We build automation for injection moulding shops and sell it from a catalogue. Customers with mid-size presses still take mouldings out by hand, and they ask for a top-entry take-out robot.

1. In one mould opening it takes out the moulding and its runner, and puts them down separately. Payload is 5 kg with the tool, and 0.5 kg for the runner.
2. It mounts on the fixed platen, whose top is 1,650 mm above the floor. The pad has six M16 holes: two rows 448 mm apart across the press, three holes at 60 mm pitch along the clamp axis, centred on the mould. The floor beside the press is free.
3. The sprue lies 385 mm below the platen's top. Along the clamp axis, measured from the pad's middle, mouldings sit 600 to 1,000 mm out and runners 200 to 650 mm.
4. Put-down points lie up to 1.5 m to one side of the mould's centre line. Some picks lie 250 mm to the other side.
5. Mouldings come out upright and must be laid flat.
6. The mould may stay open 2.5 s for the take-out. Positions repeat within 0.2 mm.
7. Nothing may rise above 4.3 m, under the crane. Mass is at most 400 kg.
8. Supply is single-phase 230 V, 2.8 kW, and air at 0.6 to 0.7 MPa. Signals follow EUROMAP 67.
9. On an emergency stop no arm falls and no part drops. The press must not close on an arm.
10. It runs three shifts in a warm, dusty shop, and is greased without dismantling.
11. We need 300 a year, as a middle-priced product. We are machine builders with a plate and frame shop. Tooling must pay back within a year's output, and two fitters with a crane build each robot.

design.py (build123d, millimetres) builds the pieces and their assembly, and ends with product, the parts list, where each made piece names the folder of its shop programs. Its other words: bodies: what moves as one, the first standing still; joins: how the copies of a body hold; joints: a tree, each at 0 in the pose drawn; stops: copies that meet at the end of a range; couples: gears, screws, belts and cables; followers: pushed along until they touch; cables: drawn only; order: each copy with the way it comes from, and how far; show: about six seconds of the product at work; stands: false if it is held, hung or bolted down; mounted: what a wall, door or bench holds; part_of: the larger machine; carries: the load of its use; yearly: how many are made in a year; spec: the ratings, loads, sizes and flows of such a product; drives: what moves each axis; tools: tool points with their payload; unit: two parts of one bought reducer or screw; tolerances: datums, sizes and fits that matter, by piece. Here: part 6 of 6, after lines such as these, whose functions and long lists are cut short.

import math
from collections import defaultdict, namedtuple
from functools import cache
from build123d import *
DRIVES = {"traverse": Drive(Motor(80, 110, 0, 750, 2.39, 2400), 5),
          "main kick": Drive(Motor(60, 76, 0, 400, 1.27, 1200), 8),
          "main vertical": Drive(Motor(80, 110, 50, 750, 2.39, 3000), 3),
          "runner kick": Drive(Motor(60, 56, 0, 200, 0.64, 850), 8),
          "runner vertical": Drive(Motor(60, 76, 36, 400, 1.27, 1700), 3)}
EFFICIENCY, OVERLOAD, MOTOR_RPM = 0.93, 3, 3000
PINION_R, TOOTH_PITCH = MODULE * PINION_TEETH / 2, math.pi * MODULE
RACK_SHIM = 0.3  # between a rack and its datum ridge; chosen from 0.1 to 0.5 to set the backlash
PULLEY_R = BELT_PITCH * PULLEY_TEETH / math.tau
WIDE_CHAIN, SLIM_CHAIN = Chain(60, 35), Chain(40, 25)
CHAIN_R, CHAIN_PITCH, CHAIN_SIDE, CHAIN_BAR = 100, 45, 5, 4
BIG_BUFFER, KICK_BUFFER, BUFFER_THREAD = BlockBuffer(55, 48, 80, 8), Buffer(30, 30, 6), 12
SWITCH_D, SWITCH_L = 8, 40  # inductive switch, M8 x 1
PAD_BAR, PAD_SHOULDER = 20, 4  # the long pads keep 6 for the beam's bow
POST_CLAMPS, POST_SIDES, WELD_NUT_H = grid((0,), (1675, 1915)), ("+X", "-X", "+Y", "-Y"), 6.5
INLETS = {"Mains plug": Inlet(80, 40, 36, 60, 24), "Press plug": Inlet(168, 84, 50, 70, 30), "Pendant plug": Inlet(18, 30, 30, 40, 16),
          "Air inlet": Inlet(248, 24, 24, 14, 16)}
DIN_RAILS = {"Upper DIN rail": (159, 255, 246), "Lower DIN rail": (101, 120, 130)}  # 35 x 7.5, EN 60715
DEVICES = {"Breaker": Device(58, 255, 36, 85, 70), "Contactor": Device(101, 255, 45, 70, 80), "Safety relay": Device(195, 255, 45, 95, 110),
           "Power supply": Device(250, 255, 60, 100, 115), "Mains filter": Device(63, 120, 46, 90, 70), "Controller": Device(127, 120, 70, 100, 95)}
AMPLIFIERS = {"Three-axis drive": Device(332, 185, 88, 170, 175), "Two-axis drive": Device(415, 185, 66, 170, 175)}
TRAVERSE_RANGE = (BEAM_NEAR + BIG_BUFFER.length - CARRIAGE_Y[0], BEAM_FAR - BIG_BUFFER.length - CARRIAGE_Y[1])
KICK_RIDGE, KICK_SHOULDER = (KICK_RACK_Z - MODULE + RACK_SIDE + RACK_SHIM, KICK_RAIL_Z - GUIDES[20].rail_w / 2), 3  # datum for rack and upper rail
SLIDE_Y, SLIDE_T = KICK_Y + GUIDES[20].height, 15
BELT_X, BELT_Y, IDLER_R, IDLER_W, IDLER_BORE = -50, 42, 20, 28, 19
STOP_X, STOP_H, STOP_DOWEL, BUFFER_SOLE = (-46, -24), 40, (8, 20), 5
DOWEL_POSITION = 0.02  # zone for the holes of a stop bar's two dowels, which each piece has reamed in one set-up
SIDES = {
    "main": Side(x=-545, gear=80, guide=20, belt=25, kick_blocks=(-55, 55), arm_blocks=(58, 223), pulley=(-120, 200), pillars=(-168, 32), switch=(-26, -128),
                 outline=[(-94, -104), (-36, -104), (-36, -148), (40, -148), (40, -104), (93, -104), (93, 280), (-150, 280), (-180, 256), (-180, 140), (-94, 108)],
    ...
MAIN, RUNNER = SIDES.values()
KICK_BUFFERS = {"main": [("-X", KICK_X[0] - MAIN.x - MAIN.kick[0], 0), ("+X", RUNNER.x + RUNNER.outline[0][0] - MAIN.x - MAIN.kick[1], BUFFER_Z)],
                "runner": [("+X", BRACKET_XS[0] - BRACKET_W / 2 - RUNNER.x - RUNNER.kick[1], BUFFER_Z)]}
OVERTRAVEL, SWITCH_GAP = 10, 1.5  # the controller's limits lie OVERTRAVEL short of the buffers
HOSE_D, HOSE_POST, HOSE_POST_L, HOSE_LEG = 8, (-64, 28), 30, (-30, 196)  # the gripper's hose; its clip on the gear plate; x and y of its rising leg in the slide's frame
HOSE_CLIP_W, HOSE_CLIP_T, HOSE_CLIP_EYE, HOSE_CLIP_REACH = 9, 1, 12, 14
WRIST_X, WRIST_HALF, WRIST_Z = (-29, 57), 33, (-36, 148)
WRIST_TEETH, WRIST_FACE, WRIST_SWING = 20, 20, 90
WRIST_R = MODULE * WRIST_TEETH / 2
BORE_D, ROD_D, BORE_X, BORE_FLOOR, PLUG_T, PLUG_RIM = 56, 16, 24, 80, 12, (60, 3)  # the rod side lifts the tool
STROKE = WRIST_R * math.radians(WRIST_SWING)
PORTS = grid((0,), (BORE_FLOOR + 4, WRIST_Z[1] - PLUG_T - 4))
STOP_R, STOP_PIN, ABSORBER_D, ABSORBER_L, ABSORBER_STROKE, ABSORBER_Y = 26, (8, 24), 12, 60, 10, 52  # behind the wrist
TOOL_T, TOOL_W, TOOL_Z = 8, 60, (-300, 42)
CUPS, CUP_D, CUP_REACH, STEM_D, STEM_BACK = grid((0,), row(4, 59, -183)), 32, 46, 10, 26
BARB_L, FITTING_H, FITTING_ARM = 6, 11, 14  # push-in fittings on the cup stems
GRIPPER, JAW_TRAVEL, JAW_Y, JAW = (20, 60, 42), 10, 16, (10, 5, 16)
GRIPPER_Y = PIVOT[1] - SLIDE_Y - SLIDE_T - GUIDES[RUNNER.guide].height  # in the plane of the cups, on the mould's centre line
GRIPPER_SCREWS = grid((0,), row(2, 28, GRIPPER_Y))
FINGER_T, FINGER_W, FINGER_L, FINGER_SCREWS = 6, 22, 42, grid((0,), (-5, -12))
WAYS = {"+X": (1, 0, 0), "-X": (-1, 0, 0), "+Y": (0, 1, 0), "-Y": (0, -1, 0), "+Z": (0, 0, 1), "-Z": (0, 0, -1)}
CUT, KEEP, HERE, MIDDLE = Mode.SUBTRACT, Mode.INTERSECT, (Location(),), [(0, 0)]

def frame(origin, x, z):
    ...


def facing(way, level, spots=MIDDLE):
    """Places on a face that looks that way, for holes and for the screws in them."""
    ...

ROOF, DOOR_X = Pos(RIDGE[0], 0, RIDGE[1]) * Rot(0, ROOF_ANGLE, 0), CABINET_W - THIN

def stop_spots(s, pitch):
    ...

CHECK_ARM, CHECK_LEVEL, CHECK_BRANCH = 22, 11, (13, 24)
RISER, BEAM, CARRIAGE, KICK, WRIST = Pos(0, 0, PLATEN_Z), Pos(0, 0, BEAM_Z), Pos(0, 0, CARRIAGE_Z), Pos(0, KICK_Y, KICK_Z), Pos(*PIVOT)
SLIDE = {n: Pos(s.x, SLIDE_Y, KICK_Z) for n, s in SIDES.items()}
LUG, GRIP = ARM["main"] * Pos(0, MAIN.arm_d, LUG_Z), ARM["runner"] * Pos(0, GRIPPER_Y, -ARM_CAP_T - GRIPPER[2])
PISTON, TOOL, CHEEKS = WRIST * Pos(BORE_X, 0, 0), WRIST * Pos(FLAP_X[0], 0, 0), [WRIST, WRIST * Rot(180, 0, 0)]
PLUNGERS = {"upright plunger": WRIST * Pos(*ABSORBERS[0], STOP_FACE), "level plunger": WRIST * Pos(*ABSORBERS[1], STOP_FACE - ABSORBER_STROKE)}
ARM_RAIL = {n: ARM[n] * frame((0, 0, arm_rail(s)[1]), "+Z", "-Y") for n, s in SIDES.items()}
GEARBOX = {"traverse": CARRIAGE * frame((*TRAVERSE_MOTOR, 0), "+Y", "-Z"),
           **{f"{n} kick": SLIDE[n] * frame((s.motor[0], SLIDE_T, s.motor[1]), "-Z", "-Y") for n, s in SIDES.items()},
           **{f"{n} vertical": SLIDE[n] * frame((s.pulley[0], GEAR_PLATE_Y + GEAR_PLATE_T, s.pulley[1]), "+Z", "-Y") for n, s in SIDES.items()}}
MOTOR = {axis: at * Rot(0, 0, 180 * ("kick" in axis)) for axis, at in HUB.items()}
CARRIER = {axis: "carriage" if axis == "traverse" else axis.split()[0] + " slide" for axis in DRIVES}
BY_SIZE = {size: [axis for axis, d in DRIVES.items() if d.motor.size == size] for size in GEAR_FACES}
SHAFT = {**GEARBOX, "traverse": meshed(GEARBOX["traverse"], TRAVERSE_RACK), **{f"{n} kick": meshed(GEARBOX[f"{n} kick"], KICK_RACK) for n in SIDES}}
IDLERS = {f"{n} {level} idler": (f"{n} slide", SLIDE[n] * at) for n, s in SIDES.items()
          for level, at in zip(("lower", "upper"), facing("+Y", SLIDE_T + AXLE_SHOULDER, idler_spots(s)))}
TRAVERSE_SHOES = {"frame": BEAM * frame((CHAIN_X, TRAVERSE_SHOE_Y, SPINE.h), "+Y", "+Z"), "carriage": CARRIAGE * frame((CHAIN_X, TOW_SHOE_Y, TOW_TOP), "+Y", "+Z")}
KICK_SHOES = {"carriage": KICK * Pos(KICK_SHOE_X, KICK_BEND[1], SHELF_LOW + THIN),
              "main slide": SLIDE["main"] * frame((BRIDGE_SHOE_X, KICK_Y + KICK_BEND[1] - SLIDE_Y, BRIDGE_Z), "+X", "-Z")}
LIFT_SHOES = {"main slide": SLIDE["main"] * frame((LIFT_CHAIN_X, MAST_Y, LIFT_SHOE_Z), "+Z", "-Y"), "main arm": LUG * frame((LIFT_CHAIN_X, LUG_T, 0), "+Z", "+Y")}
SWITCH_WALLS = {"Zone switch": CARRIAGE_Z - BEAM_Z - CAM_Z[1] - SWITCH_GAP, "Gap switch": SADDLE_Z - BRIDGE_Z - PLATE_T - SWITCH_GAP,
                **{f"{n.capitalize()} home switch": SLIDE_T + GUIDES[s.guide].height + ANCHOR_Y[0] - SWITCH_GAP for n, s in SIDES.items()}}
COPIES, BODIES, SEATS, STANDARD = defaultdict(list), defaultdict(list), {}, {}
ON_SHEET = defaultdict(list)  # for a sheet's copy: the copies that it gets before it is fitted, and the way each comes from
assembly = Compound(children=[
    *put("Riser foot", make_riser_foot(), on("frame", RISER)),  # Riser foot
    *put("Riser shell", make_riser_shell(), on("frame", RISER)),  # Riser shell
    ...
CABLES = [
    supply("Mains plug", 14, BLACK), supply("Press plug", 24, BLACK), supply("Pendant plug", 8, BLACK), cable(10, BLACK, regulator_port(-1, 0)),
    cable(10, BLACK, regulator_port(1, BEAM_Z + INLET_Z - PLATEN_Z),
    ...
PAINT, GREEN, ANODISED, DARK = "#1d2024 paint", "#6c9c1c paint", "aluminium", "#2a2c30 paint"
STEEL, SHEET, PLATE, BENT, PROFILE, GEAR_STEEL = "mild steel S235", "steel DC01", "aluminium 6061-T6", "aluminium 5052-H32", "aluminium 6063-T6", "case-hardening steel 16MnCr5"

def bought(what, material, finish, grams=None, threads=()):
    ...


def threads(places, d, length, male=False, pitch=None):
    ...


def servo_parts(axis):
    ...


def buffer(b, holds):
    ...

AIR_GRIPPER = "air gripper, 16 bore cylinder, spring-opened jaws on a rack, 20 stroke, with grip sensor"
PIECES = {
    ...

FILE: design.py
    **{f"{name} shim": bought(f"self-adhesive shim tape {RACK_SHIM} x {height}, cut to length", "stainless steel 304", "stainless steel")
       for name, height in (("Traverse", PAD_SHOULDER), ("Kick", KICK_SHOULDER))},
    **{name: piece for axis in DRIVES for name, piece in servo_parts(axis).items()},
    **{f"{n.capitalize()} pulley": bought(f"timing pulley AT5, 32 teeth, for a {s.belt} mm belt, keyed bore", PLATE, ANODISED) for n, s in SIDES.items()},
    **{f"{n.capitalize()} {part}": bought(f"toothed belt {s.belt} AT5, open length, high-flex steel cords", "TPU", "#303236 plastic") for n, s in SIDES.items() for part in ("belt", "belt loop")},
    **{f"{name} chain{part}": bought(f"energy chain {c.w} x {c.h}, R{CHAIN_R}, for {end - start} of travel, with strain-relief end brackets", "PA6-GF30", "black plastic")
       for name, c, (start, end) in (("Traverse", WIDE_CHAIN, TRAVERSE_RANGE), ("Kick", WIDE_CHAIN, MAIN.kick), ("Vertical", SLIM_CHAIN, MAIN.lift)) for part in ("", " end")},
    "Traverse buffer": bought(f"cellular polyurethane block buffer {BIG_BUFFER.w} x {BIG_BUFFER.h} x {BIG_BUFFER.length} between steel plates, M{BIG_BUFFER.thread}", "TPU", "black rubber",
                              threads=threads(facing("-Z", 0), BIG_BUFFER.thread, BUFFER_THREAD)),
    "Kick buffer": buffer(KICK_BUFFER, threads(HERE, KICK_BUFFER.thread, BUFFER_THREAD, male=True)),
    **{f"{n.capitalize()} arm buffer": bought(f"polyurethane block buffer {STOP_X[1] - STOP_X[0]} x {STOP_H - 2} x {s.stop.buffer}, 90 Shore A, on a steel plate, for an M6 screw", "TPU", "black rubber")
       for n, s in SIDES.items()},
    **{name: bought(f"inductive proximity sensor M8 x 1, 24 V, range 3 on all metals, set {wall:g} out", "brass C360", "nickel", 20,
                    threads(HERE, SWITCH_D, wall, male=True, pitch=1)) for name, wall in SWITCH_WALLS.items()},
    "Mains plug": bought("heavy-duty connector, 3 poles and earth, 250 V 16 A", "aluminium A380", "grey paint", 180),
    "Press plug": bought("EUROMAP 67 connector, 50 poles", "aluminium A380", "grey paint", 520),
    "Pendant plug": bought("flanged round connector for the teach pendant, 17 poles, 24 V", "aluminium A380", "grey paint", 110),
    "Main switch": bought("lockable rotary main switch, 2 poles, 230 V 25 A", "PA6 V0", "red plastic", 150),
    "Stop button": bought("latching emergency stop button on a flange, two break contacts, 24 V", "PA6 V0", "red plastic", 70),
    "Air regulator": bought("filter-regulator G1/4 with gauge, bracket and shut-off valve", "aluminium A380", "grey paint", 380),
    "Air inlet": bought("flanged push-in Y, 10 mm tube to 8 and 6 mm", "PBT-GF30", "black plastic", 30),
    "Cable grommet": bought("push-in cable grommet for a 17.5 hole", "rubber EPDM", "black rubber"),
    **{f"{place} grommet": bought(f"grommet strip, cut to the {place.lower()} opening", "rubber EPDM", "black rubber") for place in ("Entry", "Spine", "Motor", "Feed", "Tube", "Window")},
    **{name: bought(f"top-hat rail 35 x 7.5, {length} long", "galvanised steel DX51D", "zinc steel") for name, (_, _, length) in DIN_RAILS.items()},

    "Breaker": bought("circuit breaker, 2 poles, 230 V 16 A", "PA6 V0", "light grey plastic", 250),
    "Contactor": bought("contactor 230 V 18 A, coil 24 V", "PA6 V0", "grey plastic", 350),
    "Safety relay": bought("configurable safety relay, two channels, 24 V, with instant and delayed contacts", "PA6 V0", "yellow plastic", 300),
    "Power supply": bought("power supply 230 V to 24 V 10 A", BENT, ANODISED, 900),
    "Mains filter": bought("mains filter 230 V 16 A", BENT, ANODISED, 450),
    "Controller": bought("motion controller 24 V 20 W with EUROMAP 67 interface", "PC-ABS V0", "dark grey plastic", 600),
    "Three-axis drive": bought("servo amplifier, three axes, 230 V 1900 W, with 24 V logic, quick stop, torque-off, dynamic brake and brake output", BENT, "light grey paint", 3200),
    "Two-axis drive": bought("servo amplifier, two axes, 230 V 600 W, with 24 V logic, quick stop, torque-off, dynamic brake and brake output", BENT, "light grey paint", 2100),
    "Braking resistor": bought("braking resistor 50 ohm in an aluminium case, with thermal fuse", PROFILE, ANODISED, 280),
    "Fan": bought("fan 120 x 25, 24 V 6 W", "PBT-GF30", "black plastic", 180),
    "Fan filter": bought("fan filter 120 with its mat", "ABS V0", "black plastic"), "Filter mat": bought("fan filter 120 with its mat", "foam", "grey rubber", 5),
    "Valve manifold": bought("valve manifold, one 5/3 solenoid valve with vented centre and two 5/2, 24 V 1 W each, supply plate with pressure switch", PLATE, "light grey paint", 520),
    "Vacuum ejector": bought("vacuum ejector, 85 kPa, with check valve, supply and blow-off valves and vacuum switch, 24 V", "PA6-GF30", "blue plastic", 140),
    "Runner valve": bought("valve block, regulator, check valve and 5/2 solenoid valve in line, 24 V 1 W", PLATE, "dark grey paint", 380),
    "Junction box": bought("conduit junction box with plugs", "PA6 V0", "black plastic", 150),
    "Conduit elbow": bought("flanged swept elbow for conduit NW 23", "PA6 V0", "black plastic"),
    "Hose clip": bought(f"rubber-lined P-clip DIN 3016, {HOSE_D} x {HOSE_CLIP_W}, for M4", SHEET, "zinc steel"),
    "Check valve": bought("pilot-operated check valve with throttle, M5, for 6 and 4 mm tube", "brass C360", "nickel", 30, threads(HERE, 5, 4, male=True)),
    "Grease nipple": bought("grease nipple DIN 71412 M6", STEEL, "zinc steel", threads=threads(HERE, 6, 5, male=True)),
    "Wrist switch": bought("magnetic cylinder sensor, 24 V", "PA6", "black plastic"),
    "Cup stem": bought("sprung cup stem M10 x 1", "brass C360", "nickel", threads=threads(HERE, STEM_D, STEM_BACK - BARB_L, male=True, pitch=1)),
    "Suction cup": bought(f"bellows suction cup {CUP_D}", "silicone", "white rubber"),
    "Gripper": bought(AIR_GRIPPER, PLATE, ANODISED, 140,
                      threads(facing("+Z", GRIPPER[2], [(x, y - GRIPPER_Y) for x, y in GRIPPER_SCREWS]), 4, 10)),
    "Gripper jaw": bought(AIR_GRIPPER, "stainless steel 420", "steel", 22),
}


# ---------------------------------------------------------------- Order of assembly
def every(*names, body=None):
    """The copies of these pieces, on one body if it is named; a copy's or a group's own name stands for itself."""
    return [c for name in names for c in COPIES.get(name, [name]) if not body or c in BODIES.get(body, [c])]


def step(what, side=None, travel=60, body=None):
    return {"put": every(what, body=body) if isinstance(what, str) else list(what), **({"from": WAYS[side], "travel": travel} if side else {})}


def group(name, *steps):
    return {"group": name, "steps": list(steps)}


def nth(name, k, count):
    """The k-th set of so many copies."""
    return [f"{name}-{k * count + n + 1}" for n in range(count)]


def wheel(axis):
    side, _, kind = axis.partition(" ")
    return {"": "Traverse pinion-1", "kick": f"Kick pinion-{1 + (side == 'runner')}", "vertical": f"{side.capitalize()} pulley-1"}[kind]


def sized(axis, part, count=1):
    size = DRIVES[axis].motor.size
    return nth(f"{'Large' if size == 80 else 'Small'} {part}", BY_SIZE[size].index(axis), count)


def gearbox_steps(axis, back, front, fixing):
    name = axis.capitalize()
    return [step([f"{name} {part}-1" for part in ("gearbox", "gear input", "gear output")], back, 80), step(fixing, front),
            {"put": sized(axis, "key"), "path": [list(SHAFT[axis].x_axis.direction * 5), [60 * v for v in WAYS[front]]]},
            step(wheel(axis), front), step(sized(axis, "end washer"), front), step(sized(axis, "end screw"), front)]


def motor_steps(axis, side):
    parts = ["motor", "stator", "rotor", "encoder"] + ["brake"] * bool(DRIVES[axis].motor.brake)
    return [step([f"{axis.capitalize()} {part}-1" for part in parts], side, 80), step(sized(axis, "motor screw", 4), side, 220),
            step(nth("Hub screw", list(DRIVES).index(axis), 1), "-X" if "vertical" in axis else "+X", 50)]


def idler_steps(k):
    rings = [[f"Idler {kind} ring-{2 * k + n}" for kind in ("inner", "outer")] for n in (1, 2)]
    return [group(f"idler {k + 1}", step(f"Idler-{k + 1}"), step(rings[0], "-Y", 20), step(rings[1], "+Y", 20), step(f"Idler axle-{k + 1}", "-Y")),
            step(f"@idler {k + 1}", "+Y"), step(f"Idler washer-{k + 1}", "+Y")]


def slide_steps(k, n):
    name, body = n.capitalize(), f"{n} slide"
    saddle = [step("Saddle", "+Z", 250), step("Saddle screw", "+Y")] * (n == "runner")
    clip = [step(part, "+Y") for part in ("Clip spacer", "Hose clip", "Clip screw")] * (n == "runner")
    return [group(body, step(f"{name} slide plate"), *gearbox_steps(f"{n} kick", "+Y", "-Y", nth("Kick gear screw", k, 4)),
                  step(f"{name} arm block", "+Y"), step(f"{name} block screw", "-Y"), step(f"{name} home switch", "-Y"), step("Stop bar dowel", "+Y", body=body),
                  *[step([copy], side, 30) for copy, (side, *_) in zip(every("Kick buffer", body=body), KICK_BUFFERS[n])]),
            step(f"@{body}", "+Y", 200), step("Kick block screw", "+Y", body=body), *saddle,
            group(f"{n} stop", step(f"{name} stop bar"), *[step([copy], side, 70) for end, side in ((1, "-Z"), (2, "+Z"))
                                                           for copy in (f"{name} arm buffer-{end}", f"Buffer screw-{2 * k + end}")]),
            step(f"@{n} stop", "+Y"), step("Stop bar screw", "+Y", body=body), *motor_steps(f"{n} kick", "+Y"),
            *idler_steps(2 * k), *idler_steps(2 * k + 1), step("Pillar", "+Y", body=body),
            group(f"{n} hoist", step(f"{name} gear plate"), *clip, *gearbox_steps(f"{n} vertical", "+Y", "-Y", f"{name} gear screw")),
            step(f"@{n} hoist", "+Y", 100), step("Gear plate bolt", "+Y", 200, body), *motor_steps(f"{n} vertical", "+Z" if n == "main" else "+Y")]


def arm_steps(k, n):
    name, body, (lower, upper) = n.capitalize(), f"{n} arm", (2 * k, 2 * k + 1)
    return [group(body, step(f"{name} arm"), step(f"{name} arm rail", "-Y"), step(f"{name} rail screw", "-Y"),
                  step(nth("Belt anchor", upper, 1), "-Y"), step(nth("Anchor screw", upper, 4), "-Y"),
                  step(f"{name} arm cap", "+Z"), step("Arm cap screw", "+Z", body=body), step("Tension screw", "+Z", body=body), step("Jack screw", "+Z", body=body)),
            step(f"@{body}", "+Z", 1100), step(nth("Belt anchor", lower, 1), "-Y"), step(nth("Anchor screw", lower, 4), "-Y"),
            {"put": [f"{name} belt-1", f"{name} belt loop-1"], "in_place": "threaded"}, step("Belt clamp", "-X", body=body), step("Clamp screw", "-X", body=body)]


def chain_steps(name, *ends):
    brackets = [s for n, (side, fixing) in enumerate(ends) for s in (step(f"{name} chain end-{n + 1}", side), step(fixing, side))]
    return [*brackets, {"put": [f"{name} chain-1"], "in_place": "threaded"}]


def cheek_steps(k, name, side):
    return [step([f"Wrist inner ring-{k}", f"Wrist outer ring-{k}"], side), step(f"Circlip-{k}", side), step(f"Cheek dowel-{k}", side),
            step(name, side), step(f"Cheek screw-{k}", side)]


def clinched_first(steps):
    """The steps, each sheet getting its clinch parts aside before it is fitted."""
    out = []
    for s in steps:
        if "group" in s:
            out.append(group(s["group"], *clinched_first(s["steps"])))
            continue
        ready = {copy: copy[:-2].lower() + " with its clinch parts" for copy in s["put"] if copy in ON_SHEET}
        out += [group(name, step(copy), *[{"put": [part], "from": side, "travel": 16} for part, side in ON_SHEET[copy]]) for copy, name in ready.items()]
        out.append({**s, "put": ["@" + ready[copy] if copy in ready else copy for copy in s["put"]]})
    return out


ORDER = [
    step("Riser foot"), step("Riser shell", "+Z"), step("Riser web", "+X", 200), step("Riser head", "+Z"), step("Platen bolt", "+Z", 80),
    group("beam", step("Beam spine"), step("Beam leg", "+Z", 150), step(every("Rail pad", "Rack pad"), "+Z"), step("Bulkhead-1", "-Y"), step("Bulkhead-2", "+Y"),
          step(every("Riser seat", "Post seat"), "-Z"), step("Front outrigger", "-Z"), step("Rear outrigger", "-Z"), step("Inlet plate", "-Z"), step("Zone cam", "+X")),
    step("@beam", "+Z", 200), step("Beam bolt", "-Z"),
    group("post top", step("Post neck"), step("Post head", "+Z")),
    group("post", step("Post"), step("Post sole", "-Z"), *[step(nth("Weld nut", k, 2), side) for k, side in enumerate(POST_SIDES)],
          step("Foot nut", "-Z"), step(every("Levelling foot", "Foot pad"), "-Z", 150), step("@post top", "+Z", 400), step("Post pin", "+Y", 100),
          *[step(nth("Post clamp screw", k, 2), side) for k, side in enumerate(POST_SIDES)]),
    step("@post", "-Y", 300), step("Post bolt", "-Z"), step("Stop button", "+Y"), step("Button screw", "+Y"),
    step("Cable grommet-1", "+Y", 12), step(every("Cable grommet")[6:], "-Y", 12),
    group("traverse rack", step("Traverse rack"), step("Traverse shim", "+X")),
    step("Traverse rail", "+Z"), step("Traverse rail screw", "+Z"), step("@traverse rack", "+Z"), step("Rack screw", "+Z", body="frame"), step("Traverse block", "+Y", 800),
    group("carriage", step("Carriage plate"), *gearbox_steps("traverse", "+Z", "-Z", "Traverse gear screw"), step("Bracket dowel", "+Z"), step("Zone switch", "+Z")),
    step("@carriage", "+Z", 100), step("Carriage screw", "+Z"),
    step("End plate-1", "-Y"), step("End plate-2", "+Y"), step("Traverse buffer", "+Z"), step(nth("End plate screw", 0, 5), "-Y"), step(nth("End plate screw", 1, 5), "+Y"),
    step("Kick bracket", "+Z"), step("Bracket bolt", "+Z"), step("Tie bolt", "+Z", 240), step("Tow bracket", "+Z"), step("Tow screw", "+Z"),
    group("kick beam", step("Kick beam"), step("Kick rail", "+Y"), step("Kick rail screw", "+Y"), step("Feed grommet", "-Y", 20),
          group("kick rack", step("Kick rack"), step("Kick shim", "+Z")), step("@kick rack", "+Y"), step("Rack screw", "+Y", body="carriage"),
          step("Kick block", "-X", 1150), step("Chain shelf", "-Y"), step("Shelf screw", "-Y", 40), step("Conduit elbow", "+Z"), step("Elbow screw", "+Z")),
    step("@kick beam", "+Z", 300), step("Kick beam bolt", "-Y", 90),
    step("Kick cap-1", "-X"), step(nth("Kick cap screw", 0, 6), "-X"), step("Kick cap-2", "+X"), step(nth("Kick cap screw", 1, 6), "+X"),
    step("Hood back", "+Z", 300), step("Hood back screw", "-Y", 30), step("Motor grommet", "-Y", 20), step("Hood spacer", "-Y"), *motor_steps("traverse", "+Z"),
    *slide_steps(0, "main"), *slide_steps(1, "runner"), *arm_steps(0, "main"), *arm_steps(1, "runner"), step("Home flag", "-Z"), step("Flag screw", "-Z", 100),
    group("piston", step("Wrist rack"), step("Rod seal", "+Z", 70), step("Wrist piston", "+Z"), step("Piston screw", "+Z"), step("Piston magnet", "+Z"), step("Piston seal", "+Z")),
    group("plug", step("Cylinder plug"), step("Plug seal", "-Z")),
    group("pinned cheek", step("Stop cheek"), step("Stop pin", "-Y")),
    group("wrist", step("Wrist body"), step("Rack bush", "+Z", 200), step("Grease nipple", "-X"), step("@piston", "+Z", 220), step("@plug", "+Z"), step("Wrist shaft", "+Y", 80),
          *cheek_steps(1, "@pinned cheek", "+Y"), *cheek_steps(2, "Wrist cheek", "-Y"), step("Absorber holder", "+Y"), step("Holder screw", "+Y"),
          *[step([f"Shock absorber-{k}", f"Absorber plunger-{k}"], "+Z", 80) for k in (1, 2)], step("Absorber nut", "+Z"),
          step("Wrist flap", "-X"), step("Flap screw", "-X"), step("Tool pin", "-X"), step("Check valve", "+X"), step("Wrist switch", "+Y"), step("Wrist switch screw", "+Y")),
    step("Wrist flange", "-Z"), step("Flange screw", "-Z"), step("@wrist", "-Z"), step("Wrist bolt", "+Z", 35),
    group("tool", step("Tool plate"), step("Cup stem", "-X"), step("Cup nut", "+X"), step("Suction cup", "-X"), step(every("Cup tee", "Cup elbow"), "+X")),
    step("@tool", "-X"), step("Tool screw", "-X"),
    group("gripper", step(every("Gripper", "Gripper jaw")), step("Gripper plate", "+Z"), step("Gripper screw", "+Z"), step("Finger", "-Z"),
          step(nth("Finger screw", 0, 2), "+Y"), step(nth("Finger screw", 1, 2), "-Y")),
    step("@gripper", "-Z"), step("Gripper plate screw", "-Z", 120),
    step("Runner valve", "-Y"), step("Valve screw", "-Y", body="runner slide"), step("Junction box", "+Z"), step("Junction screw", "+Z"), step("Gap switch", "+Z"),
    step("Chain lug", "+Y"), step("Lug screw", "+Y"), step("Bridge", "-Y"), step("Bridge screw", "-Y"),
    group("mast", step("Mast spar"), step("Chain mast", "-X"), step("Spar screw", "-X")), step("@mast", "+Y"), step("Spar bolt", "-Y"), step("Mast screw", "+Y"),
    step("Rivet nut", "+Z"), step("Spine grommet-1", "-Z", 20), step("Spine grommet-2", "+Z", 20),
    *chain_steps("Traverse", ("+Z", "Spine chain screw"), ("+Z", nth("Chain screw", 0, 2))),
    *chain_steps("Kick", ("+Z", nth("Chain screw", 1, 2)), ("-Z", nth("Chain screw", 2, 2))),
    *chain_steps("Vertical", ("-Y", nth("Upright chain screw", 0, 2)), ("+Y", nth("Upright chain screw", 1, 2))),
    group("valve plate", step("Valve plate"), step(every("Tube grommet", "Window grommet"), "-Y", 20)),
    step("@valve plate", "-Y"), step("Valve plate screw", "-Y"), step(every("Valve manifold", "Vacuum ejector"), "-Y"), step("Valve screw", "-Y", 90, "main slide"),
    step("Board spacer", "-Y", body="main slide"), step("IO board-2", "-Y"), step("Board screw", "-Y", body="main slide"), step("Cover spacer", "-Y"),
    step("Cable grommet-2", "-Y", 12), step(every("Cable grommet")[2:5], "+Y", 10), step("Cable grommet-6", "+Z"),
    group("cabinet", step("Cabinet body"), step("Cabinet front wall", "-Y"), step("Cabinet back wall", "+Y")),
    step("@cabinet", "+Z"), step("Fan", "+Y"), step("Fan screw", "+Y"), step("Entry grommet", "+Z"), step(every("Fan filter", "Filter mat"), "-Y"), step("Filter screw", "-Y"),
    {"put": ["Mounting plate-1"], "path": [[30, 0, 0], [0, 0, 10], [60, 0, 0], [0, 0, 400]]}, step("Cabinet bolt", "+Z"), step("Panel screw", "+X"),
    step("Braking resistor", "+Z", 400), step("Resistor screw", "+Z"), step(every(*DIN_RAILS), "+X", 400), step("DIN rail screw", "+X"),
    step("Board spacer", "+X", body="frame"), step("IO board-1", "+X", 400), step("Board screw", "+X", body="frame"),
    {"put": every(*AMPLIFIERS), "path": [[70, 0, 0], [0, 0, 400]]}, step("Drive screw", "+X", 400), step(every(*DEVICES), "+X", 400),
    step("Main switch", "+Y"), step("Main switch screw", "+Y"),
    step(every(*INLETS), "+Y", 30), step("Inlet screw", "+Y", 20), step("Frame terminal", "-Y"), step("Earth screw", "-Y"),
    step("Trough", "-Z", 120), step("Trough screw", "-Z"), step("Trough lid", "+X"), step("Trough lid screw", "+X"),
    group("duct", step("Drop duct"), step("Duct tie", "+X"), step("Duct tie screw", "-X"), step("Air regulator", "+Y"), step("Regulator screw", "+Y")),
    step("Duct spacer", "+X"), step("@duct", "+X"), step("Duct screw", "+X"), step("Duct cover", "+X"), step("Duct cover screw", "+X"),
    step("Front spacer", "-Y"), step("Cabinet front", "-Y"), step("Front screw", "-Y"), step("Cabinet door", "+X"), step("Door screw", "+X"),
    step("Cabinet lid", "+Z", 100), {"put": every("Lid screw"), "from": list(ROOF.z_axis.direction), "travel": 40},
    step("Hood", "-Y", 200), step("Hood screw", "-Y"), step("Hood crown", "+Z"), step("Hood crown screw", "+Y", 30),
    step("Slide cover", "-Y", 150), step("Cover screw", "-Y"), step("Slide crown", "+Z"), step("Slide crown screw", "+Y", 30),
]

# ---------------------------------------------------------------- Joins, joints and drives
WELDS = {"Riser shell-1": ["Riser foot", "Riser web", "Riser head"], "Riser web-1": ["Riser foot", "Riser head"], "Post-1": ["Post sole", "Weld nut"], "Post neck-1": ["Post head"],
         "Beam spine-1": ["Beam leg", "Bulkhead", "Riser seat", "Post seat", "Front outrigger", "Rear outrigger", "Inlet plate"], "Beam leg-1": ["Rail pad", "Bulkhead"],
         "Beam leg-2": ["Rack pad", "Bulkhead", "Zone cam"], "Cabinet body-1": ["Cabinet front wall", "Cabinet back wall"]}  # MAG fillets, stitched along the beam; TIG on the cabinet
JOINS = [
    *[[copy, sheet, "press"] for sheet, parts in ON_SHEET.items() for copy, _ in parts if copy not in every("Earth terminal", "Earth nut")],
    *[[copy, "Beam spine-1", "crimp"] for copy in every("Rivet nut")],
    *[["Post pin-1", tube_, "press"] for tube_ in every("Post", "Post neck")],
    *[[fitting, stem, "press"] for fitting, stem in zip(every("Cup elbow", "Cup tee"), every("Cup stem"))],  # held by their toothed collets
    *[[copy, base, "weld"] for base, names in WELDS.items() for copy in every(*names)],
    *[[f"{axis.capitalize()} rotor-1", f"{axis.capitalize()} gear input-1", "clamp"] for axis in DRIVES],
    *[[*sized(axis, "key"), f"{axis.capitalize()} gear output-1", "press"] for axis in DRIVES],
    *[[f"Idler outer ring-{k + 1}", f"Idler-{k // 2 + 1}", "press"] for k in range(2 * len(IDLERS))],
    *[[copy, host, "press"] for name, host in (("Bracket dowel", "Carriage plate-1"), ("Cheek dowel", "Wrist shaft-1"), ("Tool pin", "Wrist flap-1"),
                                               ("Stop pin", "Stop cheek-1"), ("Wrist inner ring", "Wrist shaft-1"), ("Rack bush", "Wrist body-1")) for copy in every(name)],
    *[[copy, f"{n.capitalize()} slide plate-1", "press"] for n in SIDES for copy in every("Stop bar dowel", body=f"{n} slide")],
    *[[f"{name} shim-1", f"{name} rack-1", "glue"] for name in ("Traverse", "Kick")],
    *[[cup, stem, "press"] for cup, stem in zip(every("Suction cup"), every("Cup stem"))],
    *[[copy, "Upper DIN rail-1" if d.z > 200 else "Lower DIN rail-1", "snap"] for name, d in DEVICES.items() for copy in every(name)],
    *[[plate, f"{n.capitalize()} belt-1", "clamp"] for k, n in enumerate(SIDES) for plate in nth("Belt clamp", k, 2)],
    *[[copy, f"{wall}-1", "press"] for copy, wall in zip(every("Cable grommet"), (
        "Post neck", "Valve plate", "Main arm", "Main arm", "Runner arm", "Runner arm cap", "Front outrigger", "Rear outrigger"))],
    ["Piston magnet-1", "Wrist piston-1", "glue"],
]


def slide(name, parent, moves, at, way_, travel, **more):
    return {"name": name, "type": "slide", "on": parent, "moves": moves, "at": list(at.position), "axis": WAYS[way_], "range": list(travel), **more}


def hinge(name, parent, at, **more):
    return {"name": name, "type": "hinge", "on": parent, "moves": name, "at": list(at.position), "axis": list(at.z_axis.direction), **more}


def servo_drive(axis):
    (m, ratio), r = DRIVES[axis], PULLEY_R if "vertical" in axis else PINION_R
    force = m.torque * ratio * EFFICIENCY / r * 1000
    return {"joint": axis, "by": [f"{axis.capitalize()} stator-1", f"{axis.capitalize()} rotor-1"], "rated": round(force), "peak": round(OVERLOAD * force),
            "speed": round(MOTOR_RPM / 60 / ratio * math.tau * r), "brake": bool(m.brake)}


def stops(joint, travel, low, high):
    return [{"joint": joint, "at": at, "between": pair} for at, pair in zip(travel, (low, high))]


def dowel_holes(s, y):
    return {"features": [{"at": [x, y, z], "size": "H7", "position": DOWEL_POSITION} for x, z in stop_spots(s, s.stop.dowels)]}


ROLLING = {"traverse chain": ("traverse", "frame", "+Y", TRAVERSE_RANGE), "kick chain": ("main kick", "carriage", "+X", MAIN.kick),
           "vertical chain": ("main vertical", "main slide", "+Z", MAIN.lift)}
SHOES = {"traverse chain": TRAVERSE_SHOES, "kick chain": KICK_SHOES, "vertical chain": LIFT_SHOES}
AIR_MPA, AIR_MOST, SWING_TIME, AIR_EFFICIENCY = 0.49, 0.79, 0.5, 0.9
PISTON_FORCE = round(AIR_EFFICIENCY * AIR_MPA * math.pi / 4 * (BORE_D ** 2 - ROD_D ** 2))  # 20 N m at the wrist, lifting
PORT_MOUTHS = [list((WRIST * Pos(WRIST_X[1] + CHECK_LEVEL, CHECK_ARM - 2, z)).position) for _, z in PORTS]
CHAMBERS = [list((PISTON * Pos(-BORE_D / 2 + 2.5, 0, z - 1)).position) for _, z in PORTS]
# The controller ramps the main arm at 10 m/s2 at most with the tool level, and its kick at 5 m/s2 with the arm down.
# The runner arm ramps at 10 m/s2 too, and each kick ramp in the mould lasts one swing of the main arm, 0.146 s.
HOME = {f"{n} vertical": s.lift[1] - OVERTRAVEL for n, s in SIDES.items()}

product = {
    "name": "Take-out robot for an injection moulding machine",
    "yearly": 300,
    "pieces": PIECES,
    "bodies": dict(BODIES),
    "joins": JOINS,
    "joints": [
        slide("traverse", "frame", "carriage", CARRIAGE, "+Y", TRAVERSE_RANGE),
        slide("main kick", "carriage", "main slide", SLIDE["main"], "+X", MAIN.kick),
        slide("main vertical", "main slide", "main arm", ARM_RAIL["main"], "+Z", MAIN.lift),
        hinge("wrist", "main arm", WRIST * frame((0, 0, 0), "+X", "-Y"), range=[0, WRIST_SWING]),
        slide("runner kick", "carriage", "runner slide", SLIDE["runner"], "+X", RUNNER.kick, after={"main kick": MAIN.kick[0]}),
        slide("runner vertical", "runner slide", "runner arm", ARM_RAIL["runner"], "+Z", RUNNER.lift),
        slide("rear jaw", "runner arm", "rear jaw", GRIP, "-Y", (0, JAW_TRAVEL)),
        slide("front jaw", "runner arm", "front jaw", GRIP, "+Y", (0, JAW_TRAVEL)),
        slide("wrist piston", "main arm", "wrist piston", PISTON, "+Z", (0, STROKE)),
        slide("upright plunger", "main arm", "upright plunger", PLUNGERS["upright plunger"], "+Z", (-ABSORBER_STROKE, 0)),
        slide("level plunger", "main arm", "level plunger", PLUNGERS["level plunger"], "+Z", (0, ABSORBER_STROKE)),
        *[hinge(f"{axis} shaft", CARRIER[axis], GEARBOX[axis]) for axis in DRIVES],
        *[hinge(f"{axis} rotor", CARRIER[axis], MOTOR[axis]) for axis in DRIVES],
        *[hinge(name, parent, at) for name, (parent, at) in IDLERS.items()],
        *[slide(name, parent, name, SHOES[name][parent], way_, [end / 2 for end in travel]) for name, (_, parent, way_, travel) in ROLLING.items()],
    ],
    "couples": [
        # The backlash is set by the shim behind each rack, whose screws lie open on the built machine.
        {"follows": "traverse shaft", "drive": "traverse", "ratio": math.degrees(1 / PINION_R), "between": [wheel("traverse"), "Traverse rack-1"]},
        *[{"follows": f"{n} kick shaft", "drive": f"{n} kick", "ratio": math.degrees(1 / PINION_R), "between": [wheel(f"{n} kick"), "Kick rack-1"]} for n in SIDES],
        # The pulley's teeth carry the arm through the open belt, tensioned to 450 N (runner 250 N), and the idlers only roll on its back.
        *[{"follows": f"{n} vertical shaft", "drive": f"{n} vertical", "ratio": -math.degrees(1 / PULLEY_R),
           "between": [wheel(f"{n} vertical"), f"{n.capitalize()} belt-1"]} for n in SIDES],
        *[{"follows": name, "drive": f"{name.split()[0]} vertical", "ratio": -math.degrees(1 / IDLER_R), "friction": True,
           "between": [f"Idler-{k + 1}", f"{name.split()[0].capitalize()} belt-1"]} for k, name in enumerate(IDLERS)],
        *[{"follows": f"{axis} rotor", "drive": f"{axis} shaft", "ratio": d.ratio, "unit": True,
           "between": [f"{axis.capitalize()} gear input-1", f"{axis.capitalize()} gear output-1"]} for axis, d in DRIVES.items()],
        {"follows": "wrist", "drive": "wrist piston", "ratio": math.degrees(1 / WRIST_R), "between": ["Wrist shaft-1", "Wrist rack-1"]},
        {"follows": "front jaw", "drive": "rear jaw", "ratio": 1, "between": ["Gripper jaw-2", "Gripper jaw-1"], "unit": True},
        *[{"follows": name, "drive": axis, "ratio": 0.5, "cable": True} for name, (axis, *_) in ROLLING.items()],
    ],
    "followers": [{"joint": name, "between": [f"Absorber plunger-{k}", f"Stop pin-{k}"], "toward": -1} for k, name in enumerate(PLUNGERS, 1)],
    "stops": [
        *stops("traverse", TRAVERSE_RANGE, ["Carriage plate-1", "Traverse buffer-1"], ["Carriage plate-1", "Traverse buffer-2"]),
        *stops("main kick", MAIN.kick, ["Kick buffer-1", "Kick cap-1"], ["Kick buffer-2", "Runner slide plate-1"]),
        *stops("runner kick", RUNNER.kick, ["Runner slide plate-1", "Kick buffer-2"], ["Kick buffer-3", "Kick bracket-1"]),
        *stops("main vertical", MAIN.lift, ["Belt anchor-2", "Main arm buffer-2"], ["Belt anchor-1", "Main arm buffer-1"]),
        *stops("runner vertical", RUNNER.lift, ["Belt anchor-4", "Runner arm buffer-2"], ["Belt anchor-3", "Runner arm buffer-1"]),
        *[stop for joint, end in (("wrist", WRIST_SWING), ("wrist piston", STROKE))
          for stop in stops(joint, (0, end), ["Stop pin-1", "Shock absorber-1"], ["Stop pin-2", "Shock absorber-2"])],
        *stops("upright plunger", (-ABSORBER_STROKE, 0), *[["Absorber plunger-1", "Shock absorber-1"]] * 2),
        *stops("level plunger", (0, ABSORBER_STROKE), *[["Absorber plunger-2", "Shock absorber-2"]] * 2),
        *stops("rear jaw", (0, JAW_TRAVEL), ["Gripper jaw-1", "Gripper-1"], ["Finger-1", "Finger-2"]),
    ],
    "drives": [
        *[servo_drive(axis) for axis in DRIVES],
        {"joint": "wrist piston", "by": ["Wrist body-1", "Wrist piston-1"], "rated": PISTON_FORCE, "peak": PISTON_FORCE, "speed": round(STROKE / SWING_TIME)},
        {"joint": "rear jaw", "by": ["Gripper-1", "Gripper jaw-1"], "rated": 45, "peak": 72, "speed": 50},
    ],
    # The payload is the arm's, with its tool. The four cups hold 257 N at 80 kPa of vacuum and 180 N in shear, twice what 4.4 kg asks at 10 m/s2.
    "tools": [{"on": "Tool plate-1", "at": list((TOOL * Pos(-TOOL_T - CUP_REACH, 0, (CUPS[0][1] + CUPS[-1][1]) / 2)).position), "payload_kg": 5},
              {"on": "Gripper-1", "at": list((GRIP * Pos(0, 0, 8 - FINGER_L)).position), "payload_kg": 0.5}],
    "tolerances": {f"{n.capitalize()} {piece}": dowel_holes(s, SLIDE_T + side * STOP_DOWEL[1] / 4)
                   for n, s in SIDES.items() for piece, side in (("slide plate", -1), ("stop bar", 1))},
    "cables": CABLES,
    "order": clinched_first(ORDER),
    "show": [
        {"move": {"main vertical": -600, "runner vertical": -715}, "seconds": 0.8},
        {"move": {"main kick": -180, "runner kick": -90}, "seconds": 0.5},
        {"move": {"rear jaw": JAW_TRAVEL - 1}, "seconds": 0.3},
        {"move": {"main kick": -60, "runner kick": -150}, "seconds": 0.4},
        {"move": HOME, "seconds": 0.8},
        {"move": {"traverse": -1300, "main kick": -350, "wrist piston": STROKE}, "seconds": 1.3},
        {"move": {"main vertical": -700, "rear jaw": 0}, "seconds": 0.8},
        {"move": HOME, "seconds": 0.8},
        {"move": {"traverse": 0, "wrist piston": 0, "main kick": 0, "runner kick": -OVERTRAVEL}, "seconds": 1.3},
    ],
    "carries": [{"on": ["Tool plate-1"], "newtons": 50}],
    "stands": False,
    "mounted": ["Riser foot-1", *every("Platen bolt")],
    "part_of": "injection moulding machine",
    "spec": {"grams": 320000,
             "volts": 230, "watts": 2800, "loads": [{"in": "Wrist body-1", "bar": 10 * AIR_MOST}],
             "flows": [{"of": "air", "bar": 10 * AIR_MPA, "in": mouth, "out": chamber, "bore": 2} for mouth, chamber in zip(PORT_MOUTHS, CHAMBERS)]},
}
